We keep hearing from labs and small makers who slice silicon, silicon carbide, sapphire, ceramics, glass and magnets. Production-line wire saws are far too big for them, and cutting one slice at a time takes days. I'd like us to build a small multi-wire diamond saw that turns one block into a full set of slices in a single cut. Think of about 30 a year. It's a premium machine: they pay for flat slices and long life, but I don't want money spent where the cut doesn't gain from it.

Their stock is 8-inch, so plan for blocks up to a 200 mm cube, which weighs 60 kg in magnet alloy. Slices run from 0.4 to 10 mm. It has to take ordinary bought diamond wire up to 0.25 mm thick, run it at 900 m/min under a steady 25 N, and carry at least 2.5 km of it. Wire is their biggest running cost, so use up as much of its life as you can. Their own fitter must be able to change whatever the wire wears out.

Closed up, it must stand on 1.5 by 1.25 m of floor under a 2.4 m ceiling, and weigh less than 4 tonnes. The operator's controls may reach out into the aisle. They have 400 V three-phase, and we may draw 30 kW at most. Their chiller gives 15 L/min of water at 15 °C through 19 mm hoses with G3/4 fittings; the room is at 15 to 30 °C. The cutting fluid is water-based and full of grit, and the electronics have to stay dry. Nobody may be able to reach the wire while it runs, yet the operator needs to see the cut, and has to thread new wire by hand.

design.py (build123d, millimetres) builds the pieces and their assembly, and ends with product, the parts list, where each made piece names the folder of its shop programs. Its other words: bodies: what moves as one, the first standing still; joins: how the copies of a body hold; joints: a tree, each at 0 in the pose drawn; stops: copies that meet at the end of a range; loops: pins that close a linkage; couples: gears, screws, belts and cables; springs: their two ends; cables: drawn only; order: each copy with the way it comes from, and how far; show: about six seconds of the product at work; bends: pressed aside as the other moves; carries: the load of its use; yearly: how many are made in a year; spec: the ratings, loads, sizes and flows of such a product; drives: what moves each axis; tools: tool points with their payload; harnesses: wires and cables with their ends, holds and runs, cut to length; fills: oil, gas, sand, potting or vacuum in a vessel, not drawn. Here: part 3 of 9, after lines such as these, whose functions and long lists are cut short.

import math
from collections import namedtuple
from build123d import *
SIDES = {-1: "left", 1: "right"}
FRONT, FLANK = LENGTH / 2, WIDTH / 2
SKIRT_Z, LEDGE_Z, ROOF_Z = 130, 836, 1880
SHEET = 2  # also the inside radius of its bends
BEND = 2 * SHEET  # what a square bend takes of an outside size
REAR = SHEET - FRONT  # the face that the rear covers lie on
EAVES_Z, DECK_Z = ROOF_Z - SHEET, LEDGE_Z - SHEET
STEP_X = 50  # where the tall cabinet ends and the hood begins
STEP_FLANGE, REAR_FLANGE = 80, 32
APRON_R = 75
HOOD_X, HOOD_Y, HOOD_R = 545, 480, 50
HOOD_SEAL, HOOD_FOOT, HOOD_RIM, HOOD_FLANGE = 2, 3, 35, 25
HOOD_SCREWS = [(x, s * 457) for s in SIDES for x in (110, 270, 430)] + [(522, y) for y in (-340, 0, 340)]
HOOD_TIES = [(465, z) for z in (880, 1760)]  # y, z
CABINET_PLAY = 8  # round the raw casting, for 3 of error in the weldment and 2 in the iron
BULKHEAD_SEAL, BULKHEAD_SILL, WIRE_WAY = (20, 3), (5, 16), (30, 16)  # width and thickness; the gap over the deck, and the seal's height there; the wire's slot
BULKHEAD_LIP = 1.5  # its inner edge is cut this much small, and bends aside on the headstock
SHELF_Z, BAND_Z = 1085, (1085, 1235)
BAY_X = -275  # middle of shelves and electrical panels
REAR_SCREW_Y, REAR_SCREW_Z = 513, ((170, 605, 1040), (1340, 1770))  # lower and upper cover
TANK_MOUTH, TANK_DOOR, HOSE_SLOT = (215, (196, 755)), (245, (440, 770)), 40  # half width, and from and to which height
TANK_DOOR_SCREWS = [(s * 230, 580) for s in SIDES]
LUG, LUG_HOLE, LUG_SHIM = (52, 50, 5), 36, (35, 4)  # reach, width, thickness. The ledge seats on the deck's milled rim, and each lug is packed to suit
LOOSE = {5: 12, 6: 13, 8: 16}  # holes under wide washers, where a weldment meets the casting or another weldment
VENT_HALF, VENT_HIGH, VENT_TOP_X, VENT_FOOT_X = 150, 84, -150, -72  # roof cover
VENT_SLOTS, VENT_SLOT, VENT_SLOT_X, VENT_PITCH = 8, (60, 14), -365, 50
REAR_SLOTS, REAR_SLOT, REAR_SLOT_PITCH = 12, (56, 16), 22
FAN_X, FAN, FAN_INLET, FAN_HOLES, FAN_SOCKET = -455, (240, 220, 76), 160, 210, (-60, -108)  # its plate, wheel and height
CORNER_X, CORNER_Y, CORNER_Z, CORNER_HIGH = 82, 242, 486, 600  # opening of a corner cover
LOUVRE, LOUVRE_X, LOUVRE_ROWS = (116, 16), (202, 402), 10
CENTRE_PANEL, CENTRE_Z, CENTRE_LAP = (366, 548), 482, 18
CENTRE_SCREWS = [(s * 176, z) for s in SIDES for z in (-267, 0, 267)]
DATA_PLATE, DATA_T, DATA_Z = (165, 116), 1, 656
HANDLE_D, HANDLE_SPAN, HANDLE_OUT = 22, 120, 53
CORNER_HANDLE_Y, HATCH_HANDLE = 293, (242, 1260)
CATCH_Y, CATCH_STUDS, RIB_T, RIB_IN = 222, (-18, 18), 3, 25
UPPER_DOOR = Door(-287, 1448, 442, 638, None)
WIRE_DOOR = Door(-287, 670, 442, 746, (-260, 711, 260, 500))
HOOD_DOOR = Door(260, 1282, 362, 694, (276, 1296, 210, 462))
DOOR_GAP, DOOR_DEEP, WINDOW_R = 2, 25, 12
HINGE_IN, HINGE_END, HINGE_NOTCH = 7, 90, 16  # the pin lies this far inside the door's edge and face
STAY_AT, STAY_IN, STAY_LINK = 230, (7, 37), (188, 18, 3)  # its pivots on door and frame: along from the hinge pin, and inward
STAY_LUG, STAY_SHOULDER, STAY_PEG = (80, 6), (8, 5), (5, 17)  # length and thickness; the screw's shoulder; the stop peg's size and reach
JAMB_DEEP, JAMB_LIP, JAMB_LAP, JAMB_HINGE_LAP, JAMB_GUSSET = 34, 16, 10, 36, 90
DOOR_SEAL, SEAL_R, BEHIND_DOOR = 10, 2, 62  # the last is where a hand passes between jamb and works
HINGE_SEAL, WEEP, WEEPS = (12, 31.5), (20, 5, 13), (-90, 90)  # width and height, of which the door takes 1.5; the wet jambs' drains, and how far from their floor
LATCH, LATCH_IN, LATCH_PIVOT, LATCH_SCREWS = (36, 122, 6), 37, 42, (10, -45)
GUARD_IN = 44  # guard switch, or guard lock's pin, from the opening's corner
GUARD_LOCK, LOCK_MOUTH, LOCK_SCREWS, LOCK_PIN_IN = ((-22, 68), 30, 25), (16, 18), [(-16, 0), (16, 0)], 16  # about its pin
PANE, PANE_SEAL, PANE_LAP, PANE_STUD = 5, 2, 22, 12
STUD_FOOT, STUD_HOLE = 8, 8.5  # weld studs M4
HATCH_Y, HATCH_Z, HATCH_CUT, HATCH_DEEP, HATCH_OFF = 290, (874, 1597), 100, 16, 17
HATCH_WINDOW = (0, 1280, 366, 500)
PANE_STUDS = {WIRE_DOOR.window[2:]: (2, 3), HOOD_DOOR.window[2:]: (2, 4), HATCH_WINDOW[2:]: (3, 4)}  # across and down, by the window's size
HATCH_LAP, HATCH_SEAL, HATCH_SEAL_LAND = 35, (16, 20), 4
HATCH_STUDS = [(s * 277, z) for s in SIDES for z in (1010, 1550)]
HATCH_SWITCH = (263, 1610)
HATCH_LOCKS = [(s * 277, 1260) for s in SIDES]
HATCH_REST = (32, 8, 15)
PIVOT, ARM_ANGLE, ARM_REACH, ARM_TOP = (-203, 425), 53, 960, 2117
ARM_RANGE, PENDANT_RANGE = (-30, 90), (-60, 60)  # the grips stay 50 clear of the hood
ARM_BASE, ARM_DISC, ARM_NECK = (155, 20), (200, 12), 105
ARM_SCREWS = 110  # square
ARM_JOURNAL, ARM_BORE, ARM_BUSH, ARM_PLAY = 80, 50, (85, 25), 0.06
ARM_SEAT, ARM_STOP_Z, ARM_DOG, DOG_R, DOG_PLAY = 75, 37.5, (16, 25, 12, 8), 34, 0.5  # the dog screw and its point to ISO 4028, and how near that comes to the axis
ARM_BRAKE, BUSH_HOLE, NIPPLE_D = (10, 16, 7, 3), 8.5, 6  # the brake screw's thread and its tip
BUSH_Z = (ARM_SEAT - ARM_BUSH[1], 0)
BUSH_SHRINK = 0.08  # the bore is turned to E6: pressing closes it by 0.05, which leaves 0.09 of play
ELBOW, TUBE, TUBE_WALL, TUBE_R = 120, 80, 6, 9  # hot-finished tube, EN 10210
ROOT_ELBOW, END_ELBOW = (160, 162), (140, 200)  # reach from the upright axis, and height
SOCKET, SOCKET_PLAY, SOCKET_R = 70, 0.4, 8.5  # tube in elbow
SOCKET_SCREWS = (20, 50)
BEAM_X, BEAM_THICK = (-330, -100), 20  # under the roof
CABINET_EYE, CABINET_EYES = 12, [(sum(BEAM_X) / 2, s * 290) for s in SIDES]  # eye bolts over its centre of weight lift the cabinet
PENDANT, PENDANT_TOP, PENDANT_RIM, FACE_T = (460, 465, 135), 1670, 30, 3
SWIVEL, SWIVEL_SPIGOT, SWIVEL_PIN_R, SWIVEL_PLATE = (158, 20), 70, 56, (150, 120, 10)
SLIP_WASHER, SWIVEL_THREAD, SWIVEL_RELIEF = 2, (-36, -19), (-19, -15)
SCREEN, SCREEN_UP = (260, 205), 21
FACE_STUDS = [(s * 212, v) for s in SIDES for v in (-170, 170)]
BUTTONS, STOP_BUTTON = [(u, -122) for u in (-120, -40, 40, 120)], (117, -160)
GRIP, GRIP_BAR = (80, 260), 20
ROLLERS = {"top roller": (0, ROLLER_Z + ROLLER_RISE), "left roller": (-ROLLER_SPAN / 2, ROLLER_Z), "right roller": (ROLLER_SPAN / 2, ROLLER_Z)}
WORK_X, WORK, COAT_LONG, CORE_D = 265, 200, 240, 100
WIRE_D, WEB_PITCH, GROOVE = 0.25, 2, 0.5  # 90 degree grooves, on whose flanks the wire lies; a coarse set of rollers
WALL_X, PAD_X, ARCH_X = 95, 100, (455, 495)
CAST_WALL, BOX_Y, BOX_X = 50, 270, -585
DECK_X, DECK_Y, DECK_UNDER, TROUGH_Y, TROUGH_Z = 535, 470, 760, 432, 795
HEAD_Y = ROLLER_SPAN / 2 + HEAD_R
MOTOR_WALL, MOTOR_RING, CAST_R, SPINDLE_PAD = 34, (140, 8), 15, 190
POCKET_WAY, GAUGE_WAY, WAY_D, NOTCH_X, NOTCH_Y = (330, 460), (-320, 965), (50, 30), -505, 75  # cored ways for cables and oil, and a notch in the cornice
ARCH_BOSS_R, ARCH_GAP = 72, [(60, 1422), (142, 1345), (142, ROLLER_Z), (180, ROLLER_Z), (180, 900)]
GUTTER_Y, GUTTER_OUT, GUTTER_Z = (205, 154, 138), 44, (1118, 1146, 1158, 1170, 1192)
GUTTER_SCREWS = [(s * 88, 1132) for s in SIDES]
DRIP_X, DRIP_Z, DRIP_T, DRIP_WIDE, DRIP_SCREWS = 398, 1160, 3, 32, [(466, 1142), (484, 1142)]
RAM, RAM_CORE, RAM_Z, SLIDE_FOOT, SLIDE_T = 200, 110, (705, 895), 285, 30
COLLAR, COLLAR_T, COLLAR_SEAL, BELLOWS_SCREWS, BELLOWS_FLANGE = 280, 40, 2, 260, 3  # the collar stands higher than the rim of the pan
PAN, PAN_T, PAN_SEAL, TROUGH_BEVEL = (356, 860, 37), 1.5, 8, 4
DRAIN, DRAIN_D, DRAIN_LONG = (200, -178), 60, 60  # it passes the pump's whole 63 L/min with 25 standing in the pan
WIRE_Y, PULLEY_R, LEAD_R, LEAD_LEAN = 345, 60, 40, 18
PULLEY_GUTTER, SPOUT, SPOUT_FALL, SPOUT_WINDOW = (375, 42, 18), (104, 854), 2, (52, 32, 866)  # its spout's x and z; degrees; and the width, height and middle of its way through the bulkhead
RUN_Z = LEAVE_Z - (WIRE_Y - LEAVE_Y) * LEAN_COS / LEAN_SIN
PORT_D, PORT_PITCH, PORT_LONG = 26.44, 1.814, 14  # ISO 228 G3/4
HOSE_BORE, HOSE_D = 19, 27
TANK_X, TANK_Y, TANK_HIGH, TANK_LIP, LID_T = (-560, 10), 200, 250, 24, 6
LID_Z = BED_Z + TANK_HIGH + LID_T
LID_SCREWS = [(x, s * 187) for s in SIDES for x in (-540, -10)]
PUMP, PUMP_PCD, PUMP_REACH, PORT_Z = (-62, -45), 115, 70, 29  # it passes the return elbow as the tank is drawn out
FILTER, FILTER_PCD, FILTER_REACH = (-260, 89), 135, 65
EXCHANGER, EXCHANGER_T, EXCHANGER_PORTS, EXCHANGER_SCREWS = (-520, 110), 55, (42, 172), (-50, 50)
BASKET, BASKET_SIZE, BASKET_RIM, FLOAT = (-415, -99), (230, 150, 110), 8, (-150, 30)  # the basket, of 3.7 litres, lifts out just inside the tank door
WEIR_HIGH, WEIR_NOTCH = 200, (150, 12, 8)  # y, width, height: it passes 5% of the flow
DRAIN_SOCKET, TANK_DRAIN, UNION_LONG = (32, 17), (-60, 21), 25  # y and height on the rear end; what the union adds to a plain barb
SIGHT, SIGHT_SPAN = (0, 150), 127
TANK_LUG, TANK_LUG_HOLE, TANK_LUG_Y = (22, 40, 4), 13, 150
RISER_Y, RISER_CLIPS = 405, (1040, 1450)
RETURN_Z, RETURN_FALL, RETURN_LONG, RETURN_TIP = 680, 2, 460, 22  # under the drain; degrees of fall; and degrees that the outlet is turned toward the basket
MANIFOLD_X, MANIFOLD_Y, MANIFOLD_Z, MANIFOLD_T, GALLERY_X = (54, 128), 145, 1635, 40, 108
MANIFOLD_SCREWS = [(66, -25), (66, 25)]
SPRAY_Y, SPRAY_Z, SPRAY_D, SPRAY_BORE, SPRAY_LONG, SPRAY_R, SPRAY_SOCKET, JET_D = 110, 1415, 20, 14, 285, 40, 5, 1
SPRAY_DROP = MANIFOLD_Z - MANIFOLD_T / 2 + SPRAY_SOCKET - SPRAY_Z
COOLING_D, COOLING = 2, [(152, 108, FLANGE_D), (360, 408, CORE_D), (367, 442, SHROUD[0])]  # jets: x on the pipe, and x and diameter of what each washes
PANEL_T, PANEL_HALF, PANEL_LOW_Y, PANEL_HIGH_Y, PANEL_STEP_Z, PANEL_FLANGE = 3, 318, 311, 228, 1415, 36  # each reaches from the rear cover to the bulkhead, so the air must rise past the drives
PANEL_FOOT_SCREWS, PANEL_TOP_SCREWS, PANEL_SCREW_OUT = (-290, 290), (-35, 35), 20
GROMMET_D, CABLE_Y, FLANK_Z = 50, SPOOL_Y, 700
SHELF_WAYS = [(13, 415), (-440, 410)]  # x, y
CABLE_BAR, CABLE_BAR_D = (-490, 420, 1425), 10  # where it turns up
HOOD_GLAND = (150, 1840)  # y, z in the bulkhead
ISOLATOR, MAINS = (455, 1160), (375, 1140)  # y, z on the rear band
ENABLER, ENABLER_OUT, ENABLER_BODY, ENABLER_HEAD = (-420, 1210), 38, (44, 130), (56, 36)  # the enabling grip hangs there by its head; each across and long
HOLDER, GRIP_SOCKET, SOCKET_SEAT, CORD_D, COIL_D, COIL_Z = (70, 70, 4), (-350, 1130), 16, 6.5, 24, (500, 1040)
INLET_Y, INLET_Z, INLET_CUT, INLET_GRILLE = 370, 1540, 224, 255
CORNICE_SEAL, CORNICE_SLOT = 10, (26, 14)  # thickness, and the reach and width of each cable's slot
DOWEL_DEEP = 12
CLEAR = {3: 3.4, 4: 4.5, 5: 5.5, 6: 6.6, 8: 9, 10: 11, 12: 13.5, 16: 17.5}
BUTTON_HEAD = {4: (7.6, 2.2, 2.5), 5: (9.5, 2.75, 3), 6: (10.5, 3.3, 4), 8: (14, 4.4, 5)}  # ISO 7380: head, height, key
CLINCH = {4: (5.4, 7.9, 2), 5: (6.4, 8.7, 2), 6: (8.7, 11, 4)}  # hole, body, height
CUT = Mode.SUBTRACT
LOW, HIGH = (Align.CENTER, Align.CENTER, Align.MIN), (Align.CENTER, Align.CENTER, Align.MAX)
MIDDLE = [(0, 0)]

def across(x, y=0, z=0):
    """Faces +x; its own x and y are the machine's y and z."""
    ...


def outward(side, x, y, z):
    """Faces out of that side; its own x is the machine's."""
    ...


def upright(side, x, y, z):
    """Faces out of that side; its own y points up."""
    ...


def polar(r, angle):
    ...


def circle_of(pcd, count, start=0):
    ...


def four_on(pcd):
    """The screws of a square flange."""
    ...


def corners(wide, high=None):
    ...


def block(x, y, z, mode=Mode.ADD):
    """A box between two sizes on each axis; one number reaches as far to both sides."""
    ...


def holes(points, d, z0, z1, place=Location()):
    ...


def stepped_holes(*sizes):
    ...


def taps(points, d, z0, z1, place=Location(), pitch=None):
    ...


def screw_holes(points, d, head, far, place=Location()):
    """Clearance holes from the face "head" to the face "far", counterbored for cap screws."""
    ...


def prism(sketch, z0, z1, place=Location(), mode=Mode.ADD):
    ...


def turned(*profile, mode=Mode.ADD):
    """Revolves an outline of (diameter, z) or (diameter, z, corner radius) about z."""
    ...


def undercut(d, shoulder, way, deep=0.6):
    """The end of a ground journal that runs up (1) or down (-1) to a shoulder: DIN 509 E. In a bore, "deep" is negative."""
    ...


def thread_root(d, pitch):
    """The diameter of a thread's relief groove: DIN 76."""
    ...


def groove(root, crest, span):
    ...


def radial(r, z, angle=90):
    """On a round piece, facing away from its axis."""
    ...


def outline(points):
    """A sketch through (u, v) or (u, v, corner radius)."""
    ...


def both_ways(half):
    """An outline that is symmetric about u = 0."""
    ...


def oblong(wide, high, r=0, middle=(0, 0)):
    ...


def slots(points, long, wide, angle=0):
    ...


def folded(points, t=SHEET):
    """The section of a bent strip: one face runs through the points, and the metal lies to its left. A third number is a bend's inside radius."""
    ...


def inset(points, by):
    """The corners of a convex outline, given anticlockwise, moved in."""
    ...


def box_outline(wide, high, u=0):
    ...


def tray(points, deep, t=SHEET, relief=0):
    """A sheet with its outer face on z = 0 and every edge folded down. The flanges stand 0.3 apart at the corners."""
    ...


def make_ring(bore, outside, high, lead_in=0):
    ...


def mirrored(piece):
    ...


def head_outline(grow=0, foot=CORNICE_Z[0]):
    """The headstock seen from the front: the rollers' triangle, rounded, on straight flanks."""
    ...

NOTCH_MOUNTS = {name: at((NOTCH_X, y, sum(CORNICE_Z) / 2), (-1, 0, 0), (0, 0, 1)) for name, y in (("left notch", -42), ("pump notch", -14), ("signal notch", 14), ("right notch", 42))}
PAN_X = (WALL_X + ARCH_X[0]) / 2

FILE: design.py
def make_pan():
    """Drawn bottom up. Its corners are welded shut."""
    with BuildPart() as pan:
        tray(box_outline(*PAN[:2]), PAN[2], PAN_T)
        prism(oblong(RAM + 12, RAM + 12, 10, (WORK_X - PAN_X, 0)), -PAN_T, 0, mode=CUT)
        holes([(DRAIN[0] - PAN_X, -DRAIN[1])], DRAIN_D - 4, -PAN_T, 0)
    return pan.part


def make_pan_seal():
    """A bead between the pan's rim and the trough, so that what runs down the walls ends in the pan."""
    with BuildPart() as seal:
        for size, bevel, mode in (((ARCH_X[0] - WALL_X, 2 * TROUGH_Y), TROUGH_BEVEL, Mode.ADD), (PAN[:2], PAN_T, CUT)):
            with BuildPart(mode=mode) as slab:
                Box(*size, PAN_SEAL, align=HIGH)
                chamfer(slab.edges().filter_by(Axis.Z), bevel)
    return seal.part


COLLAR_SCREWS = corners(BELLOWS_SCREWS) + circle_of(BELLOWS_SCREWS, 4)


def collar_ring(thick):
    prism(oblong(COLLAR, COLLAR, 10), 0, thick)
    prism(oblong(RAM + 24, RAM + 24, 15), 0, thick, mode=CUT)


def make_pan_collar():
    with BuildPart() as collar:
        collar_ring(COLLAR_T)
        taps(COLLAR_SCREWS, 6, COLLAR_T, COLLAR_T - 14)
    return collar.part


def make_collar_seal():
    with BuildPart() as seal:
        collar_ring(COLLAR_SEAL)
        holes(COLLAR_SCREWS, CLEAR[6], 0, COLLAR_SEAL)
    return seal.part


def make_drain_spigot():
    return make_ring(DRAIN_D - 4, DRAIN_D, DRAIN_LONG)


def make_return_pipe():
    return make_ring(DRAIN_D - 4, DRAIN_D, RETURN_LONG)


def make_gutter():
    """Under the spindle flanges: it leads the wall's run-off to both sides, clear of the bellows."""
    (half, trough, flange), (foot, floor, wing, knee, top) = GUTTER_Y, GUTTER_Z
    with BuildPart() as gutter:
        prism(folded([(GUTTER_OUT - 8, top), (GUTTER_OUT, knee), (GUTTER_OUT, floor), (0, floor), (0, foot)]), -half, half, upright(-1, 0, 0, 0))
        for side in SIDES:
            block((0, BEND + SHEET), (side * flange, side * half), (foot, floor), CUT)
            block((0, GUTTER_OUT + SHEET), (side * trough, side * half), (foot, wing), CUT)
        holes(GUTTER_SCREWS, CLEAR[6], 0, SHEET, across(0))
    return gutter.part


def make_right_drip_guard():
    """Under the tail boss: a floor with a tab that stands before the roller's end."""
    leg, tab_x, t = ARCH_GAP[-1][0], DRIP_X, DRIP_T
    with BuildPart() as guard:
        prism(folded([(leg, DRIP_Z - 30), (leg, DRIP_Z), (leg - DRIP_WIDE, DRIP_Z)], t), tab_x + 12, ARCH_X[1], across(0))
        prism(folded([(tab_x, DRIP_Z + 32), (tab_x, DRIP_Z - t), (tab_x + 12, DRIP_Z - t)], t), DRIP_WIDE - leg, 2 * t + 1 - leg, upright(-1, 0, 0, 0))
        prism(oblong(44, 24, 4, (leg - 29, DRIP_Z + 20)), tab_x, tab_x + t, across(0))
        holes(DRIP_SCREWS, CLEAR[5], -leg, t - leg, upright(-1, 0, 0, 0))
    return guard.part


def make_left_drip_guard():
    return mirrored(make_right_drip_guard())


def make_tank_shell():
    lip = TANK_Y - TANK_LIP
    with BuildPart() as shell:
        prism(folded([(-lip, TANK_HIGH), (-TANK_Y, TANK_HIGH), (-TANK_Y, 0), (TANK_Y, 0), (TANK_Y, TANK_HIGH), (lip, TANK_HIGH)]), *TANK_X, across(0))
        holes(LID_SCREWS, CLINCH[5][0], TANK_HIGH - SHEET, TANK_HIGH)
    return shell.part


def make_tank_end():
    with BuildPart() as end:
        prism(oblong(2 * TANK_Y, TANK_HIGH, BEND), 0, SHEET)
    return end.part


SIGHT_BOLTS = [(0, side * SIGHT_SPAN / 2) for side in SIDES]


def make_tank_rear_end():
    with BuildPart() as end:
        prism(oblong(2 * TANK_Y, TANK_HIGH, BEND, (0, TANK_HIGH / 2)), 0, SHEET)
        holes([TANK_DRAIN], PORT_D, 0, SHEET)
        holes(SIGHT_BOLTS, 10.5, 0, SHEET, Pos(*SIGHT))
    return end.part


def make_tank_lug():
    reach, wide, thick = TANK_LUG
    with BuildPart() as lug:
        prism(outline([(0, -wide / 2), (reach, -wide / 2, 5), (reach, wide / 2, 5), (0, wide / 2)]), 0, thick)
        holes([(TANK_LUG_HOLE, 0)], CLEAR[6], 0, thick)
    return lug.part


def make_tank_weir():
    """Grit over 0.1 settles behind it, by the drain valve, and the coolant falls over it to the pump, whose side empties through the notch.
    The micron swarf stays in suspension and leaves with the charge, which is drained at 5% of solids: after each 200 cube, or every third block as drawn.
    """
    y, wide, high = WEIR_NOTCH
    with BuildPart() as weir:
        prism(oblong(2 * (TANK_Y - SHEET), WEIR_HIGH, SHEET), 0, SHEET)
        prism(oblong(wide, 2 * high, 3, (y, -WEIR_HIGH / 2)), 0, SHEET, mode=CUT)
    return weir.part


FLOAT_SCREWS = [(0, -26), (0, 26)]
LID_TAPS = [(x + u, y + v) for (x, y), points in ((PUMP, four_on(PUMP_PCD)), (FILTER, four_on(FILTER_PCD)), (EXCHANGER, [(0, y) for y in EXCHANGER_SCREWS]), (FLOAT, FLOAT_SCREWS))
            for u, v in points]


def make_tank_lid():
    with BuildPart() as lid:
        prism(oblong(TANK_X[1] - TANK_X[0] + 2 * SHEET, 2 * TANK_Y, 4, (sum(TANK_X) / 2, 0)), -LID_T, 0)
        holes(LID_SCREWS, CLEAR[5], -LID_T, 0)
        holes([PUMP], 100, -LID_T, 0)
        prism(oblong(BASKET_SIZE[0] + 2, BASKET_SIZE[1] + 2, 11, BASKET), -LID_T, 0, mode=CUT)  # the tank is also filled and cleaned out here
        holes([FLOAT], 30, -LID_T, 0)
        holes(LID_TAPS, 6, -LID_T, 0)
    return lid.part


def make_manifold():
    gallery = outward(1, GALLERY_X, 0, 0)
    with BuildPart() as manifold:
        block(MANIFOLD_X, MANIFOLD_Y, MANIFOLD_T / 2)
        holes(MIDDLE, HOSE_BORE, -SPRAY_Y - 10, MANIFOLD_Y, gallery)
        taps(MIDDLE, PORT_D, MANIFOLD_Y, MANIFOLD_Y - PORT_LONG - 3, gallery, PORT_PITCH)  # ISO 228 G3/4
        stepped_holes([(GALLERY_X, side * SPRAY_Y) for side in SIDES], Location(), -MANIFOLD_T / 2, (SPRAY_BORE, 0), (SPRAY_D + 0.2, SPRAY_SOCKET - MANIFOLD_T / 2))
        holes(MANIFOLD_SCREWS, CLEAR[8], -MANIFOLD_T / 2, MANIFOLD_T / 2)
    return manifold.part


JETS = [(WORK_X - GALLERY_X + x, 0) for x in range(-WORK // 2, WORK // 2 + 1, WEB_PITCH)]


def cooling_jets(side):
    """On the pipe's axis, aimed at the spindle flange, the core's bare end and the tail shroud of the top roller and of that side's lower one."""
    jets = []
    for y, z in (ROLLERS["top roller"], ROLLERS[f"{SIDES[side]} roller"]):
        toward = Vector(0, y - side * SPRAY_Y, z - SPRAY_Z)
        jets += [Plane((start - GALLERY_X, 0, 0), z_dir=toward - toward.normalized() * (d / 2) + (x - start, 0, 0)).location for start, x, d in COOLING]
    return jets


def make_right_spray_pipe():
    """It comes down behind the web and runs forward inside its loop. Its jets close to a curtain that falls on the cutting run, between roller and block.
    Six more take the bearings' heat away: 2.5 L/min for each roller, which its 250 W warm by 1.5 K.
    """
    with BuildPart() as pipe:
        add(make_hose([(0, 0, SPRAY_DROP), (0, 0, 0), (SPRAY_LONG, 0, 0)], SPRAY_R, SPRAY_BORE, SPRAY_D))
        taps(MIDDLE, 16, SPRAY_LONG, SPRAY_LONG - 13, across(0), 1.5)
        holes(JETS, JET_D, 0, -SPRAY_D)
        stepped_holes(MIDDLE, cooling_jets(1), 0, (COOLING_D, SPRAY_D))
    return pipe.part


def make_left_spray_pipe():
    return mirrored(make_right_spray_pipe())


# ======== Cabinet and hood: one weldment each, drawn about the middle of the machine's footprint

def make_left_wall():
    inner, skin = SHEET - FLANK, upright(-1, 0, FLANK, 0)
    with BuildPart() as wall:
        prism(folded([(REAR, REAR_FLANGE - FLANK), (REAR, -FLANK), (STEP_X - BEND, -FLANK)]), SKIRT_Z, EAVES_Z)
        prism(folded([(0, -FLANK), (STEP_X, -FLANK), (STEP_X, STEP_FLANGE - FLANK)]), LEDGE_Z, EAVES_Z)
        block((0, CORNER_X), (-FLANK, inner), (SKIRT_Z, DECK_Z))
        for door in (UPPER_DOOR, WIRE_DOOR):
            prism(oblong(door.wide, door.high, 2, (door.x, door.z)), -SHEET, 0, skin, CUT)
        holes([(-y, z) for y, z in HOOD_TIES], CLINCH[5][0], STEP_X - SHEET, STEP_X, across(0))
        holes([(-REAR_SCREW_Y, z) for row in REAR_SCREW_Z for z in row], CLINCH[5][0], REAR, REAR + SHEET, across(0))
    return wall.part


def make_right_wall():
    return mirrored(make_left_wall())


def make_apron():
    """Wraps the front below the ledge, and frames the corner covers and the centre panel."""
    r = APRON_R - SHEET
    with BuildPart() as apron:
        prism(folded([(CORNER_X, -FLANK), (FRONT, -FLANK, r), (FRONT, FLANK, r), (CORNER_X, FLANK)]), SKIRT_Z, DECK_Z)
        for side in SIDES:
            block((CORNER_X, FRONT), (side * CORNER_Y, side * FLANK), (CORNER_Z - CORNER_HIGH / 2, CORNER_Z + CORNER_HIGH / 2), CUT)
        prism(oblong(*(size - 2 * CENTRE_LAP for size in CENTRE_PANEL), 6), -SHEET, 0, across(FRONT, 0, CENTRE_Z), CUT)
        holes(CENTRE_SCREWS, CLINCH[4][0], -SHEET, 0, across(FRONT, 0, CENTRE_Z))
    return apron.part


def horseshoe(back, front, half, r, front_in, half_in, r_in):
    """A flat rim round the front, open to the rear."""
    return outline([(back, -half), (front, -half, r), (front, half, r), (back, half), (back, half_in), (front_in, half_in, r_in), (front_in, -half_in, r_in), (back, -half_in)])


def make_ledge():
    with BuildPart() as ledge:
        prism(horseshoe(STEP_X - SHEET, FRONT, FLANK, APRON_R, ARCH_X[1] + 6, TROUGH_Y + 2, 10), 0, SHEET)
        holes(HOOD_SCREWS, LOOSE[8], 0, SHEET)
    return ledge.part

def make_ledge_seal():
    """A bead over the ledge's inner edge, so that nothing creeps between ledge and deck."""
    front, half = ARCH_X[1] + 6, TROUGH_Y + 2
    with BuildPart() as seal:
        for lap, z in ((0, 0), (6, SHEET)):
            prism(horseshoe(STEP_X + 1, front + lap, half + lap, 10 + lap, front - 2, half - 2, 8), z, z + SHEET)
    return seal.part


def make_bulkhead():
    """Parts the wet hood from the bays, and fits round the headstock."""
    half = FLANK - STEP_FLANGE + 8
    with BuildPart() as bulkhead:
        block(half, (DECK_Z + BULKHEAD_SILL[0], EAVES_Z), (0, SHEET))
        prism(head_outline(CABINET_PLAY, DECK_Z), 0, SHEET, mode=CUT)
        for side in SIDES:  # the wire passes untouched, and its gutter leads back below it
            prism(slots([(side * WIRE_Y, RUN_Z)], *WIRE_WAY, 90), 0, SHEET, mode=CUT)
            prism(oblong(*SPOUT_WINDOW[:2], 3, (side * WIRE_Y, SPOUT_WINDOW[2])), 0, SHEET, mode=CUT)
        holes([(RISER_Y, z) for z in RISER_CLIPS], CLEAR[6], 0, SHEET)
        holes([HOOD_GLAND], 32.5, 0, SHEET)
    return bulkhead.part


def make_bulkhead_seal():
    """Glued to the bulkhead's wet face, it lies on headstock and deck and keeps the spray from motors and drives."""
    wide, thick = BULKHEAD_SEAL
    with BuildPart() as seal:
        prism(head_outline(wide, DECK_Z), 0, thick)
        block(TROUGH_Y, (DECK_Z, DECK_Z + BULKHEAD_SILL[1]), (0, thick))
        prism(head_outline(-BULKHEAD_LIP, DECK_Z), 0, thick, mode=CUT)
    return seal.part


def make_cornice_seal():
    """Fills the gap round the cornice and its cable notch, so that the fan draws no damp air from tank and wire bays."""
    reach, wide = CORNICE_SLOT
    with BuildPart() as seal:
        block((REAR, BAY_X + PANEL_HALF), HEAD_Y + CABINET_PLAY, (0, CORNICE_SEAL))
        block((BOX_X, STEP_X), HEAD_Y, (0, CORNICE_SEAL), CUT)
        prism(outline([(REAR, -NOTCH_Y), (NOTCH_X, -NOTCH_Y, CAST_R), (NOTCH_X, NOTCH_Y, CAST_R), (REAR, NOTCH_Y)]), 0, CORNICE_SEAL)
        prism(slots([(NOTCH_X, place.position.Y) for place in NOTCH_MOUNTS.values()], 2 * reach, wide), 0, CORNICE_SEAL, mode=CUT)
    return seal.part


FAN_SCREWS = [(FAN_X + u, v) for u, v in corners(FAN_HOLES)]
VENT_SCREWS = [(x, side * (VENT_HALF - 15)) for x in (-570, -350) for side in SIDES]
PANEL_TOP_HOLES = [(BAY_X + u, side * (PANEL_HIGH_Y + PANEL_SCREW_OUT)) for side in SIDES for u in PANEL_TOP_SCREWS]


def make_roof():
    with BuildPart() as roof:
        block((REAR + BEND, STEP_X), FLANK, (-SHEET, 0))
        prism(folded([(0, 0), (REAR, 0), (REAR, -25)]), REAR_FLANGE + 4 - FLANK, FLANK - REAR_FLANGE - 4, upright(-1, 0, 0, 0))
        for side in SIDES:
            block((-FRONT, 0), (side * FLANK, side * (FLANK - REAR_FLANGE - 2)), (-SHEET, 0))
        holes([(FAN_X, 0)], FAN_INLET + 10, -SHEET, 0)
        holes([FAN_SOCKET], 14, -SHEET, 0, Pos(FAN_X, 0))
        holes(FAN_SCREWS, CLEAR[4], -SHEET, 0)
        holes(VENT_SCREWS, CLEAR[5], -SHEET, 0)
        holes(CABINET_EYES, CLEAR[CABINET_EYE], -SHEET, 0)
        holes([PIVOT], ARM_BORE, -SHEET, 0)
        holes(corners(ARM_SCREWS), CLEAR[10], -SHEET, 0, Pos(*PIVOT))
    return roof.part


def make_roof_beam():
    """Carries the pendant arm from wall to wall, and the whole cabinet when it hangs on the crane."""
    with BuildPart() as beam:
        block(BEAM_X, FLANK - SHEET, (-BEAM_THICK, 0))
        holes([PIVOT], ARM_BORE, -BEAM_THICK, 0)
        holes(corners(ARM_SCREWS), CLEAR[10], -BEAM_THICK, 0, Pos(*PIVOT))
        holes(PANEL_TOP_HOLES, 6, -BEAM_THICK, 0)
        holes(CABINET_EYES, CABINET_EYE, -BEAM_THICK, 0)
    return beam.part


def make_roof_cover():
    side_view, lip, half = upright(-1, 0, 0, 0), VENT_HALF - 26, VENT_HALF - BEND
    profile = [(VENT_FOOT_X - 1.5, 1.6), (VENT_TOP_X, VENT_HIGH), (REAR, VENT_HIGH), (REAR, 0)]
    with BuildPart() as cover:
        prism(folded([(lip, 0), (VENT_HALF, 0), (VENT_HALF, VENT_HIGH), (-VENT_HALF, VENT_HIGH), (-VENT_HALF, 0), (-lip, 0)]), REAR + BEND, VENT_TOP_X - BEND, across(0))
        prism(folded(profile), -half, half, side_view)
        slope = (VENT_FOOT_X - VENT_TOP_X) / VENT_HIGH
        cheek = outline([(REAR, BEND), (VENT_TOP_X, BEND), (VENT_TOP_X, 0), (VENT_FOOT_X, 0), (VENT_TOP_X + slope * BEND, VENT_HIGH - BEND), (REAR, VENT_HIGH - BEND)])
        for side in SIDES:
            prism(cheek, side * (VENT_HALF - SHEET), side * VENT_HALF, side_view)
        prism(slots([(VENT_SLOT_X + VENT_PITCH * (k - (VENT_SLOTS - 1) / 2), VENT_HIGH / 2) for k in range(VENT_SLOTS)], *VENT_SLOT, 90), -VENT_HALF, VENT_HALF, side_view, CUT)
        prism(slots([(REAR_SLOT_PITCH * (k - (REAR_SLOTS - 1) / 2), VENT_HIGH / 2) for k in range(REAR_SLOTS)], *REAR_SLOT, 90), 0, SHEET, across(REAR), CUT)
        holes(VENT_SCREWS, CLINCH[5][0], 0, SHEET)
    return cover.part


def make_right_shelf():
    """Under an electrical bay."""
    ends = REAR + SHEET, STEP_X - BEND
    with BuildPart() as shelf:
        prism(folded([(FLANK - SHEET, 0), (HEAD_Y + CABINET_PLAY, 0), (HEAD_Y + CABINET_PLAY, -20)]), *ends, across(0))
        holes([(BAY_X + u, PANEL_LOW_Y + PANEL_SCREW_OUT) for u in PANEL_FOOT_SCREWS], CLINCH[6][0], -SHEET, 0)
        holes(SHELF_WAYS, GROMMET_D, -SHEET, 0)
        holes([(x, FLANK - SHEET) for x in ends], 2 * BEND, -SHEET, 0)  # clears the wall's bends
    return shelf.part


def make_left_shelf():
    return mirrored(make_right_shelf())


def make_cable_bar():
    """Cables are tied to it. It runs from the bulkhead along the drives and up to the roof."""
    x, _, z = CABLE_BAR
    with BuildPart() as bar:
        with BuildLine():
            FilletPolyline((STEP_X - BEND - x, 0, 0), (0, 0, 0), (0, 0, EAVES_Z - z), radius=3 * CABLE_BAR_D)
        with BuildSketch(Plane.YZ.offset(STEP_X - BEND - x)):
            Circle(CABLE_BAR_D / 2)
        sweep()
    return bar.part


def make_cabinet_lug():
    reach, wide, thick = LUG
    with BuildPart() as lug:
        prism(outline([(0, -wide / 2), (reach, -wide / 2, 8), (reach, wide / 2, 8), (0, wide / 2)]), 0, thick)
        holes([(LUG_HOLE, 0)], LOOSE[8], 0, thick)
    return lug.part


def make_rear_band():
    with BuildPart() as band:
        block(FLANK - SHEET, BAND_Z, (0, SHEET))
        holes([ISOLATOR], 22.5, 0, SHEET)
        holes([MAINS], 32.5, 0, SHEET)  # M32 gland
        holes([GRIP_SOCKET], SOCKET_SEAT, 0, SHEET)  # for the press-in socket
    return band.part


def make_grip_holder():
    """A fork on the rear band, about the grip's axis. The cord passes its mouth."""
    reach, wide, thick = HOLDER
    with BuildPart() as holder:
        prism(outline([(ENABLER_OUT, -wide / 2), (ENABLER_OUT, wide / 2), (ENABLER_OUT - reach, wide / 2, 20), (ENABLER_OUT - reach, -wide / 2, 20)]), -thick, 0)
        holes(MIDDLE, ENABLER_BODY[0] + 1, -thick, 0)
        block((-reach, 0), 2 * CORD_D, (-thick, 0), CUT)
    return holder.part


def rear_cover(z0, z1, screws, half=FLANK - REAR_FLANGE - 6):
    """A flat cover whose bottom edge is folded in between the walls' flanges, or between the panels."""
    block(FLANK - SHEET, (z0 + BEND, z1), (0, SHEET))
    prism(folded([(z0, 14), (z0, 0), (z1, 0)]), -half, half, across(0))
    holes([(side * REAR_SCREW_Y, z) for z in screws for side in SIDES], CLEAR[5], 0, SHEET)


CHILLER_PORTS = [(EXCHANGER[1] + EXCHANGER_PORTS[0] / 2, LID_Z + PORT_Z + z) for z in (0, EXCHANGER_PORTS[1])]


def rear_oblong(half, heights):
    return oblong(2 * half, heights[1] - heights[0], 6, (0, sum(heights) / 2))


def make_tank_cover():
    """The fixed rear guard of both wire bays. Its opening lies within the tunnel's walls, and the tank draws out through it."""
    with BuildPart() as cover:
        rear_cover(SKIRT_Z, BAND_Z[0] - 1, REAR_SCREW_Z[0])
        prism(rear_oblong(*TANK_MOUTH), 0, SHEET, mode=CUT)
        holes(TANK_DOOR_SCREWS, CLINCH[6][0], 0, SHEET)
    return cover.part


def make_tank_door():
    """Shuts the tunnel above the tank, whose gauge and drain valve stay in the open. It slides sideways off the chiller's hoses."""
    with BuildPart() as door:
        prism(rear_oblong(*TANK_DOOR), 0, SHEET)
        prism(slots([(y + TANK_DOOR[0] / 2, z) for y, z in CHILLER_PORTS], TANK_DOOR[0] + HOSE_SLOT, HOSE_SLOT), 0, SHEET, mode=CUT)
        holes(TANK_DOOR_SCREWS, CLEAR[6], 0, SHEET)
    return door.part


def make_motor_cover():
    with BuildPart() as cover:
        rear_cover(BAND_Z[1] + 1, EAVES_Z, REAR_SCREW_Z[1], HEAD_Y)
        for side in SIDES:
            prism(oblong(INLET_CUT, INLET_CUT, 0, (side * INLET_Y, INLET_Z)), 0, SHEET, mode=CUT)
    return cover.part


def make_centre_panel():
    with BuildPart() as panel:
        prism(oblong(*CENTRE_PANEL, 3), 0, SHEET)
        holes(CENTRE_SCREWS, CLEAR[4], 0, SHEET)
    return panel.part


def make_data_plate():
    with BuildPart() as plate:
        prism(oblong(*DATA_PLATE, 4), 0, DATA_T)
    return plate.part


def make_corner_cover():
    """Drawn as the left one, about its middle height; turned over, it is the right one."""
    half = CORNER_HIGH / 2 - DOOR_GAP
    with BuildPart() as cover:
        prism(folded([(CORNER_X + DOOR_GAP, -FLANK), (FRONT, -FLANK, APRON_R - SHEET), (FRONT, -CORNER_Y - DOOR_GAP)]), -half, half)
        prism(slots([(x, VENT_PITCH * (k - (LOUVRE_ROWS - 1) / 2)) for x in LOUVRE_X for k in range(LOUVRE_ROWS)], *LOUVRE), -SHEET, 0, upright(-1, 0, FLANK, 0), CUT)
        holes([(-CORNER_HANDLE_Y, side * HANDLE_SPAN / 2) for side in SIDES], CLEAR[8], -SHEET, 0, across(FRONT))
    return cover.part


def make_corner_rib():
    x, y, wide, back, end = FRONT - SHEET, SHEET - FLANK, 20, CORNER_X + 40, -CORNER_Y - 20
    with BuildPart() as rib:
        prism(outline([(back, y), (x, y, APRON_R - SHEET), (x, end), (x - wide, end), (x - wide, y + wide, APRON_R - SHEET - wide), (back, y + wide)]), -RIB_T / 2, RIB_T / 2)
    return rib.part


HATCH_OUTLINE = [(-HATCH_Y, HATCH_Z[1]), (-HATCH_Y, HATCH_Z[0] + HATCH_CUT), (HATCH_CUT - HATCH_Y, HATCH_Z[0]),
                 (HATCH_Y - HATCH_CUT, HATCH_Z[0]), (HATCH_Y, HATCH_Z[0] + HATCH_CUT), (HATCH_Y, HATCH_Z[1])]
HATCH_RESTS = [across(HOOD_X, side * (HATCH_Y - HATCH_CUT), HATCH_Z[0]) * Rot(0, 0, side * 45) * Pos(side * HATCH_REST[0] / 2, -HATCH_REST[1] / 2) for side in SIDES]
REST_SCREWS, SWITCH_SCREWS = [(-9, 0), (9, 0)], [(-20, 0), (20, 0)]


def make_hood_shell():
    r, lip, face = HOOD_R - SHEET, HOOD_Y - HOOD_FLANGE, across(HOOD_X)
    with BuildPart() as hood:
        prism(folded([(STEP_X, -lip), (STEP_X, -HOOD_Y), (HOOD_X, -HOOD_Y, r), (HOOD_X, HOOD_Y, r), (STEP_X, HOOD_Y), (STEP_X, lip)]), LEDGE_Z + HOOD_SEAL + HOOD_FOOT, EAVES_Z)
        prism(oblong(HOOD_DOOR.wide, HOOD_DOOR.high, 2, (HOOD_DOOR.x, HOOD_DOOR.z)), -HOOD_Y, HOOD_Y, upright(-1, 0, 0, 0), CUT)
        prism(outline([(*p, 10) for p in inset(HATCH_OUTLINE, HATCH_LAP)]), -SHEET, 0, face, CUT)
        holes(HATCH_STUDS + HATCH_LOCKS, 12, -SHEET, 0, face)
        holes([(y, z + u) for y, z in HATCH_LOCKS for u, _ in LOCK_SCREWS], CLEAR[4], -SHEET, 0, face)
        for place in HATCH_RESTS:
            holes(REST_SCREWS, CLEAR[4], -SHEET, 0, place)
        holes(SWITCH_SCREWS, CLEAR[4], -SHEET, 0, across(HOOD_X, *HATCH_SWITCH))
        holes([HATCH_SWITCH], 10, -SHEET, 0, face)
        holes([(side * y, z) for y, z in HOOD_TIES for side in SIDES], LOOSE[5], 0, SHEET, across(STEP_X))
    return hood.part


def make_hood_top():
    with BuildPart() as top:
        prism(outline([(STEP_X, -HOOD_Y), (HOOD_X, -HOOD_Y, HOOD_R), (HOOD_X, HOOD_Y, HOOD_R), (STEP_X, HOOD_Y)]), 0, SHEET)
    return top.part


def make_hood_seam_seal():
    """A bead inside the joint of hood and cabinet: up both flanges, and across under the seam between roof and hood top."""
    edge = FLANK - STEP_FLANGE
    with BuildPart() as seal:
        block((STEP_X - SHEET, STEP_X + 6), edge, (EAVES_Z - 6, EAVES_Z))
        for side in SIDES:
            block((STEP_X, STEP_X + 4), (side * edge, side * (HOOD_Y - HOOD_FLANGE)), (LEDGE_Z + HOOD_SEAL + HOOD_FOOT, EAVES_Z))
    return seal.part


def make_hood_rim(thick):
    with BuildPart() as rim:
        prism(horseshoe(STEP_X, HOOD_X, HOOD_Y, HOOD_R, HOOD_X - HOOD_RIM, HOOD_Y - HOOD_RIM, HOOD_R - HOOD_RIM), 0, thick)
        holes(HOOD_SCREWS, LOOSE[6], 0, thick)
    return rim.part


def make_hood_foot():
    return make_hood_rim(HOOD_FOOT)


def make_hood_seal():
    return make_hood_rim(HOOD_SEAL)


# ======== Doors: the outer face lies on z = 0, about the opening's middle, with the hinges toward -x. They are drawn for the right side.

def window_of(door):
    x, z, wide, high = door.window
    return door.x - x, z - door.z, wide, high


def pane_studs(window):
    """Evenly spaced round the pane, and closer on the wet side, so that the seal is pressed all round."""
    (columns, rows), (wide, high) = PANE_STUDS[window[2:]], (size + 2 * PANE_STUD for size in window[2:])
    return [(wide * (j / (columns - 1) - 0.5), high * (k / (rows - 1) - 0.5)) for j in range(columns) for k in range(rows) if j in (0, columns - 1) or k in (0, rows - 1)]


def make_door(door):
    wide, high = door.wide - 2 * DOOR_GAP, door.high - 2 * DOOR_GAP
    latch = door.wide / 2 - LATCH_IN
    with BuildPart() as leaf:
        tray(box_outline(wide, high), DOOR_DEEP)
        for side in SIDES:  # the flange is cut away at each hinge, and the skin runs on to the edge
            v = side * (door.high / 2 - HINGE_END)
            block((-wide / 2, BEND - wide / 2), (v - HINGE_NOTCH / 2, v + HINGE_NOTCH / 2), (-DOOR_DEEP, 0), CUT)
            block((-wide / 2, BEND - wide / 2), (v - HINGE_NOTCH / 2 + SHEET, v + HINGE_NOTCH / 2 - SHEET), (-SHEET, 0))
        holes([(latch, LATCH_PIVOT)], 22.5, -SHEET, 0)
        holes([(latch, v) for v in LATCH_SCREWS], CLEAR[4], -SHEET, 0)
        if door.window:
            u, v, *size = window_of(door)
            prism(oblong(*size, WINDOW_R, (u, v)), -SHEET, 0, mode=CUT)
    return leaf.part


def make_right_upper_door():
    return make_door(UPPER_DOOR)


def make_left_upper_door():
    return mirrored(make_door(UPPER_DOOR))


def make_right_wire_door():
    return make_door(WIRE_DOOR)


def make_left_wire_door():
    return mirrored(make_door(WIRE_DOOR))


def make_right_hood_door():
    return make_door(HOOD_DOOR)


def make_left_hood_door():
    return mirrored(make_door(HOOD_DOOR))


def make_jamb(door, lock_turn=None, hinge_lip=0):
    """A shallow tray welded behind the opening by its rim, drawn floor up. Its floor takes the seal, the latch's cam and the guard switch or lock."""
    u, v = door.wide / 2 - JAMB_LIP, door.high / 2 - JAMB_LIP
    with BuildPart() as jamb:
        tray(box_outline(door.wide + JAMB_LAP + JAMB_HINGE_LAP, door.high + 2 * JAMB_LAP, (JAMB_LAP - JAMB_HINGE_LAP) / 2), JAMB_DEEP - SHEET)
        prism(outline([(hinge_lip - u, -v, 6), (u - JAMB_GUSSET, -v, 6), (u, JAMB_GUSSET - v, 6), (u, v - JAMB_GUSSET, 6), (u - JAMB_GUSSET, v, 6), (hinge_lip - u, v, 6)]), -SHEET, 0, mode=CUT)
        guards = [(door.wide / 2 - GUARD_IN, side * (door.high / 2 - GUARD_IN)) for side in SIDES]
        holes(guards, 18.5, -SHEET, 0)
        for point in guards if lock_turn is not None else ():
            holes(LOCK_SCREWS, CLEAR[4], -SHEET, 0, Pos(*point) * Rot(0, 0, lock_turn))
    return jamb.part


def make_upper_jamb():
    return make_jamb(UPPER_DOOR)


def make_wire_jamb():
    return make_jamb(WIRE_DOOR, 0)


def make_right_hood_jamb():
    """Its wider lip carries the hinge seal, and what gathers in its lower rim weeps back into the hood."""
    long, wide, deep = WEEP
    with BuildPart() as jamb:
        add(make_jamb(HOOD_DOOR, 90, HINGE_SEAL[0] - SHEET))
        prism(slots([(u, 0) for u in WEEPS], long, wide), -SHEET, 0, outward(1, 0, HOOD_DOOR.high / 2 + JAMB_LAP, -deep), CUT)
    return jamb.part


def make_left_hood_jamb():
    return mirrored(make_right_hood_jamb())


def stay_ear(reach):
    """A flat ear about its pivot, with the edge that is welded toward +y."""
    return both_ways([(12, -STAY_LINK[1] / 2, 5), (STAY_LUG[0] / 2, reach - 6), (STAY_LUG[0] / 2, reach)])


def make_stay_ear(face):
    with BuildPart() as lug:
        prism(stay_ear(HINGE_IN + STAY_IN[1] - face), 0, STAY_LUG[1])
        holes(MIDDLE, 6, 0, STAY_LUG[1])
    return lug.part


def make_jamb_lug():
    return make_stay_ear(JAMB_DEEP)


def make_apron_lug():
    return make_stay_ear(SHEET)


def seal_sizes(door):
    return [(door.wide + more, door.high + more) for more in (6, -26)]


def make_door_seal(door):
    with BuildPart() as seal:  # the shut door's flange sinks 3 into it
        for size, mode in zip(seal_sizes(door), (Mode.ADD, CUT)):
            prism(oblong(*size, SEAL_R), 0, DOOR_SEAL, mode=mode)
    return seal.part


def make_upper_door_seal():
    return make_door_seal(UPPER_DOOR)


def make_wire_door_seal():
    return make_door_seal(WIRE_DOOR)


def make_hood_door_seal():
    return make_door_seal(HOOD_DOOR)


def make_hinge_seal():
    """Stands on the jamb inboard of a hood door's hinges. It presses on the skin from flange to flange, so the hinges' notches lie on the dry side."""
    (wide, high), inner, end = HINGE_SEAL, seal_sizes(HOOD_DOOR)[1][1] / 2, HOOD_DOOR.high / 2 - DOOR_GAP - SHEET
    with BuildPart() as seal:
        prism(both_ways([(inner, 0), (inner, DOOR_SEAL), (end, DOOR_SEAL), (end, high)]), 0, wide)
    return seal.part


def make_pane(window):
    with BuildPart() as pane:
        prism(oblong(window[2] + 2 * PANE_LAP, window[3] + 2 * PANE_LAP, 8), 0, PANE)
        holes(pane_studs(window), 5.5, 0, PANE)
    return pane.part


def make_pane_seal(window):
    with BuildPart() as seal:
        prism(oblong(window[2] + 2 * PANE_LAP, window[3] + 2 * PANE_LAP, 8), 0, PANE_SEAL)
        prism(oblong(*window[2:], WINDOW_R), 0, PANE_SEAL, mode=CUT)
        holes(pane_studs(window), STUD_HOLE, 0, PANE_SEAL)
    return seal.part


def make_wire_pane():
    return make_pane(WIRE_DOOR.window)


def make_wire_pane_seal():
    return make_pane_seal(WIRE_DOOR.window)


def make_hood_pane():
    return make_pane(HOOD_DOOR.window)


def make_hood_pane_seal():
    return make_pane_seal(HOOD_DOOR.window)


def make_hatch_pane():
    return make_pane(HATCH_WINDOW)


def make_hatch_pane_seal():
    return make_pane_seal(HATCH_WINDOW)


HATCH_HANDLE_SCREWS = [(y, HATCH_HANDLE[1] + z) for y, z in corners(2 * HATCH_HANDLE[0], HANDLE_SPAN)]


def make_hatch():
    with BuildPart() as hatch:
        tray(HATCH_OUTLINE, HATCH_DEEP, relief=1)
        prism(oblong(*HATCH_WINDOW[2:], WINDOW_R, HATCH_WINDOW[:2]), -SHEET, 0, mode=CUT)
        holes(HATCH_HANDLE_SCREWS, CLEAR[8], -SHEET, 0)
    return hatch.part


def make_hatch_seal():
    wide, thick = HATCH_SEAL
    with BuildPart() as seal:  # closed-cell foam of 14 kPa: the rim of the hood's opening sinks in by a quarter, with 125 N against the catches' 280
        prism(outline(inset(HATCH_OUTLINE, HATCH_LAP - HATCH_SEAL_LAND)), 0, thick)
        prism(outline(inset(HATCH_OUTLINE, HATCH_LAP - HATCH_SEAL_LAND + wide)), 0, thick, mode=CUT)
        holes(HATCH_HANDLE_SCREWS, BUTTON_HEAD[8][0] + 4, 0, thick)
    return seal.part


def make_hatch_rest():
    with BuildPart() as rest:
        Box(*HATCH_REST, align=LOW)
        taps(REST_SCREWS, 4, 0, 9)
    return rest.part


# ======== Arm and pendant. The arm runs along +x, and its screws are on the +y side.

def make_arm_base():
    wide, thick = ARM_BASE
    with BuildPart() as base:
        prism(oblong(wide, wide, 4), 0, thick)
        holes(MIDDLE, ARM_BORE, 0, thick)
        holes(corners(ARM_SCREWS), CLEAR[10], 0, thick)
    return base.part


NECK_HIGH = ARM_TOP - ROOT_ELBOW[1] - SLIP_WASHER - ROOF_Z - ARM_BASE[1]
# The elbow's dog screw runs in a notch across the column's +x side, which keeps the arm on. A drilled hole at each end of the notch is the stop.
ARM_SWING, NOTCH_Z, NOTCH_TURN = (ARM_RANGE[1] - ARM_RANGE[0]) / 2, NECK_HIGH + SLIP_WASHER + ARM_STOP_Z, ARM_ANGLE + 90 + sum(ARM_RANGE) / 2
NOTCH_WIDE, NOTCH_FLOOR = ARM_DOG[2] + 2 * DOG_PLAY, polar(DOG_R, ARM_SWING)[0] - DOG_PLAY
ARM_STOPS = [radial(ARM_JOURNAL / 2, NOTCH_Z, side * ARM_SWING) for side in SIDES]


def make_arm_column():
    (disc, thick), journal = ARM_DISC, ARM_JOURNAL - ARM_PLAY
    top = NECK_HIGH + SLIP_WASHER + ARM_SEAT - 1
    with BuildPart() as column:
        turned((ARM_BORE, 1), (ARM_BORE + 2, 0), (disc, 0), (disc, thick - 0.5), (disc - 1, thick), (ARM_NECK, thick, 2), (ARM_NECK, NECK_HIGH), *undercut(journal, NECK_HIGH, -1)[::-1],
               (journal, top - 2), (ARM_JOURNAL - 2, top), (ARM_BORE + 2, top), (ARM_BORE, top - 1))
        block((NOTCH_FLOOR, ARM_JOURNAL), ARM_JOURNAL, (NOTCH_Z - NOTCH_WIDE / 2, NOTCH_Z + NOTCH_WIDE / 2), CUT)
        stepped_holes(MIDDLE, ARM_STOPS, 0, (ARM_DOG[2] + DOG_PLAY, -ARM_JOURNAL / 4))
        holes(corners(ARM_SCREWS), 10, 0, thick, Rot(0, 0, -NOTCH_TURN))
    return column.part


def make_arm_bush():
    """The hole of the upper one passes the brake's tip, and that of the lower one the grease."""
    outside, high = ARM_BUSH
    with BuildPart() as bush:
        add(make_ring(ARM_JOURNAL + BUSH_SHRINK, outside + 0.06, high, 0.5))
        holes(MIDDLE, BUSH_HOLE, 0, outside, radial(0, high / 2))
    return bush.part


def make_arm_thrust_washer():
    return make_ring(ARM_JOURNAL + 0.5, ARM_NECK - 1, SLIP_WASHER)


def make_slip_washer():
    return make_ring(SWIVEL_SPIGOT + 1, 96, SLIP_WASHER)


def elbow(reach, high):
    """An angle block with its top on z = 0, a socket for the beam along +x, and a cable way round the corner."""
    half, mouth = ELBOW / 2, across(reach, 0, -ELBOW / 2)
    prism(outline([(-half, 0), (-half, -high), (half, -high), (half, -ELBOW), (reach, -ELBOW), (reach, 0)]), -half, half, upright(-1, 0, 0, 0))
    prism(oblong(TUBE + SOCKET_PLAY, TUBE + SOCKET_PLAY, SOCKET_R), -SOCKET, 0, mouth, CUT)
    holes(MIDDLE, ARM_BORE - 6, -reach, 0, mouth)
    holes(MIDDLE, ARM_BORE, -high, -ELBOW / 4)


def make_root_elbow():
    reach, high = ROOT_ELBOW
    with BuildPart() as root:
        elbow(reach, high)
        holes(MIDDLE, ARM_BUSH[0], -high, ARM_SEAT - high)
        screw_holes([(u - reach, -ELBOW / 2) for u in SOCKET_SCREWS], 6, ELBOW / 2, TUBE / 2, upright(1, 0, 0, 0))
        holes([(0, ARM_STOP_Z - high)], ARM_DOG[0], 0, ELBOW / 2, upright(1, 0, 0, 0))
        for d, z in zip((ARM_BRAKE[0], NIPPLE_D), BUSH_Z):
            holes([(0, z + ARM_BUSH[1] / 2 - high)], d, 0, ELBOW / 2, upright(1, 0, 0, 0))
    return root.part


def make_end_elbow():
    """It is fitted with its socket toward the pivot, so its screws are on its own -y side."""
    reach, high = END_ELBOW
    with BuildPart() as end:
        elbow(reach, high)
        prism(oblong(TUBE + SOCKET_PLAY, TUBE + SOCKET_PLAY, SOCKET_R), -high, SOCKET - high, mode=CUT)
        screw_holes([p for u in SOCKET_SCREWS for p in ((reach - u, -ELBOW / 2), (0, u - high))], 6, ELBOW / 2, TUBE / 2, upright(-1, 0, 0, 0))
    return end.part


def make_square_tube(long, screws):
    with BuildPart() as tube:
        prism(oblong(TUBE, TUBE, TUBE_R), 0, long)
        prism(oblong(TUBE - 2 * TUBE_WALL, TUBE - 2 * TUBE_WALL, TUBE_R - TUBE_WALL), 0, long, mode=CUT)
        holes([(0, z) for z in screws], 6, 0, TUBE, upright(1, 0, 0, 0))
    return tube.part


BEAM_LONG = ARM_REACH - ROOT_ELBOW[0] - END_ELBOW[0] + 2 * SOCKET
DROP_FOOT = PENDANT_TOP + SLIP_WASHER + SWIVEL[1]
DROP_LONG = ARM_TOP - END_ELBOW[1] + SOCKET - DROP_FOOT
BEAM_SCREWS = [z for u in SOCKET_SCREWS for z in (SOCKET - u, BEAM_LONG - SOCKET + u)]
DROP_SCREWS = [DROP_LONG - SOCKET + u for u in SOCKET_SCREWS]


def make_arm_beam():
    return make_square_tube(BEAM_LONG, BEAM_SCREWS)


def make_drop_tube():
    return make_square_tube(DROP_LONG, DROP_SCREWS)


def make_swivel_flange():
    (disc, thick), tip, root = SWIVEL, SWIVEL_THREAD[0], thread_root(SWIVEL_SPIGOT, 2)
    with BuildPart() as flange:
        turned((ARM_BORE, tip + 1), (ARM_BORE + 2, tip), (root, tip), (SWIVEL_SPIGOT, tip + 1.5), (SWIVEL_SPIGOT, 0), (disc, 0), (disc, thick - 0.5), (disc - 1, thick), (ARM_BORE + 2, thick), (ARM_BORE, thick - 1))
        groove(root, SWIVEL_SPIGOT + 1, SWIVEL_RELIEF)
        holes([(SWIVEL_PIN_R, 0)], 8, 0, DOWEL_DEEP)
    return flange.part


def swivel_cuts():
    """The spigot's hole, and the slot that the stop pin runs in."""
    with BuildSketch() as sketch:
        Circle(SWIVEL_SPIGOT / 2 + 0.15)
        SlotArc(Edge.make_circle(SWIVEL_PIN_R, start_angle=PENDANT_RANGE[0], end_angle=PENDANT_RANGE[1]), 8.4)
    return sketch.sketch


def make_swivel_plate():
    with BuildPart() as plate:
        prism(oblong(*SWIVEL_PLATE[:2], 5), -SWIVEL_PLATE[2], 0)
        prism(swivel_cuts(), -SWIVEL_PLATE[2], 0, mode=CUT)
    return plate.part


GRIP_SCREWS = [(side * (GRIP[1] - GRIP_BAR) / 2, 0) for side in SIDES]


def make_pendant_case():
    wide, high, deep = PENDANT
    with BuildPart() as case:
        tray(box_outline(wide, high), deep)
        prism(oblong(wide - 2 * PENDANT_RIM, high - 2 * PENDANT_RIM, 2), -SHEET, 0, mode=CUT)
        prism(swivel_cuts(), -SHEET, 0, outward(1, 0, high / 2, -deep / 2), CUT)
        holes(GRIP_SCREWS, CLEAR[6], -wide / 2, wide / 2, across(0, 0, -deep / 2))
    return case.part

def make_pendant_face():
    with BuildPart() as face:
        prism(oblong(PENDANT[0] - 18, PENDANT[1] - 28, 4), -FACE_T, 0)
        prism(oblong(SCREEN[0] + 1, SCREEN[1] + 1, 1, (0, SCREEN_UP)), -FACE_T, 0, mode=CUT)
        holes(BUTTONS + [STOP_BUTTON], 22.3, -FACE_T, 0)  # IEC 60947-5-1
        holes(FACE_STUDS, STUD_HOLE, -FACE_T, 0)
    return face.part


def make_pendant_back():
    with BuildPart() as back:
        prism(oblong(PENDANT[0] - 5, PENDANT[1] - 5, 2), 0, SHEET)
        holes(FACE_STUDS, CLEAR[4], 0, SHEET)
    return back.part


def make_pendant_grip():
    out, high = GRIP
    with BuildPart() as grip:
        prism(both_ways([(high / 2, out, 2), (high / 2, 0), (high / 2 - GRIP_BAR, 0), (high / 2 - GRIP_BAR, out - GRIP_BAR, 4)]), -GRIP_BAR / 2, GRIP_BAR / 2, upright(-1, 0, 0, 0))
        taps(GRIP_SCREWS, 6, 0, 14)
    return grip.part


# ======== Electrical panels: x along the bay, y up, z outward from the machine's middle

def drive_screws(drive):
    """Two screws on a diagonal, or in one column."""
    return [(-side * drive.holes[0] / 2, side * drive.holes[1] / 2) for side in SIDES]


def on_panel(side, x, z):
    return side * (BAY_X - x), z
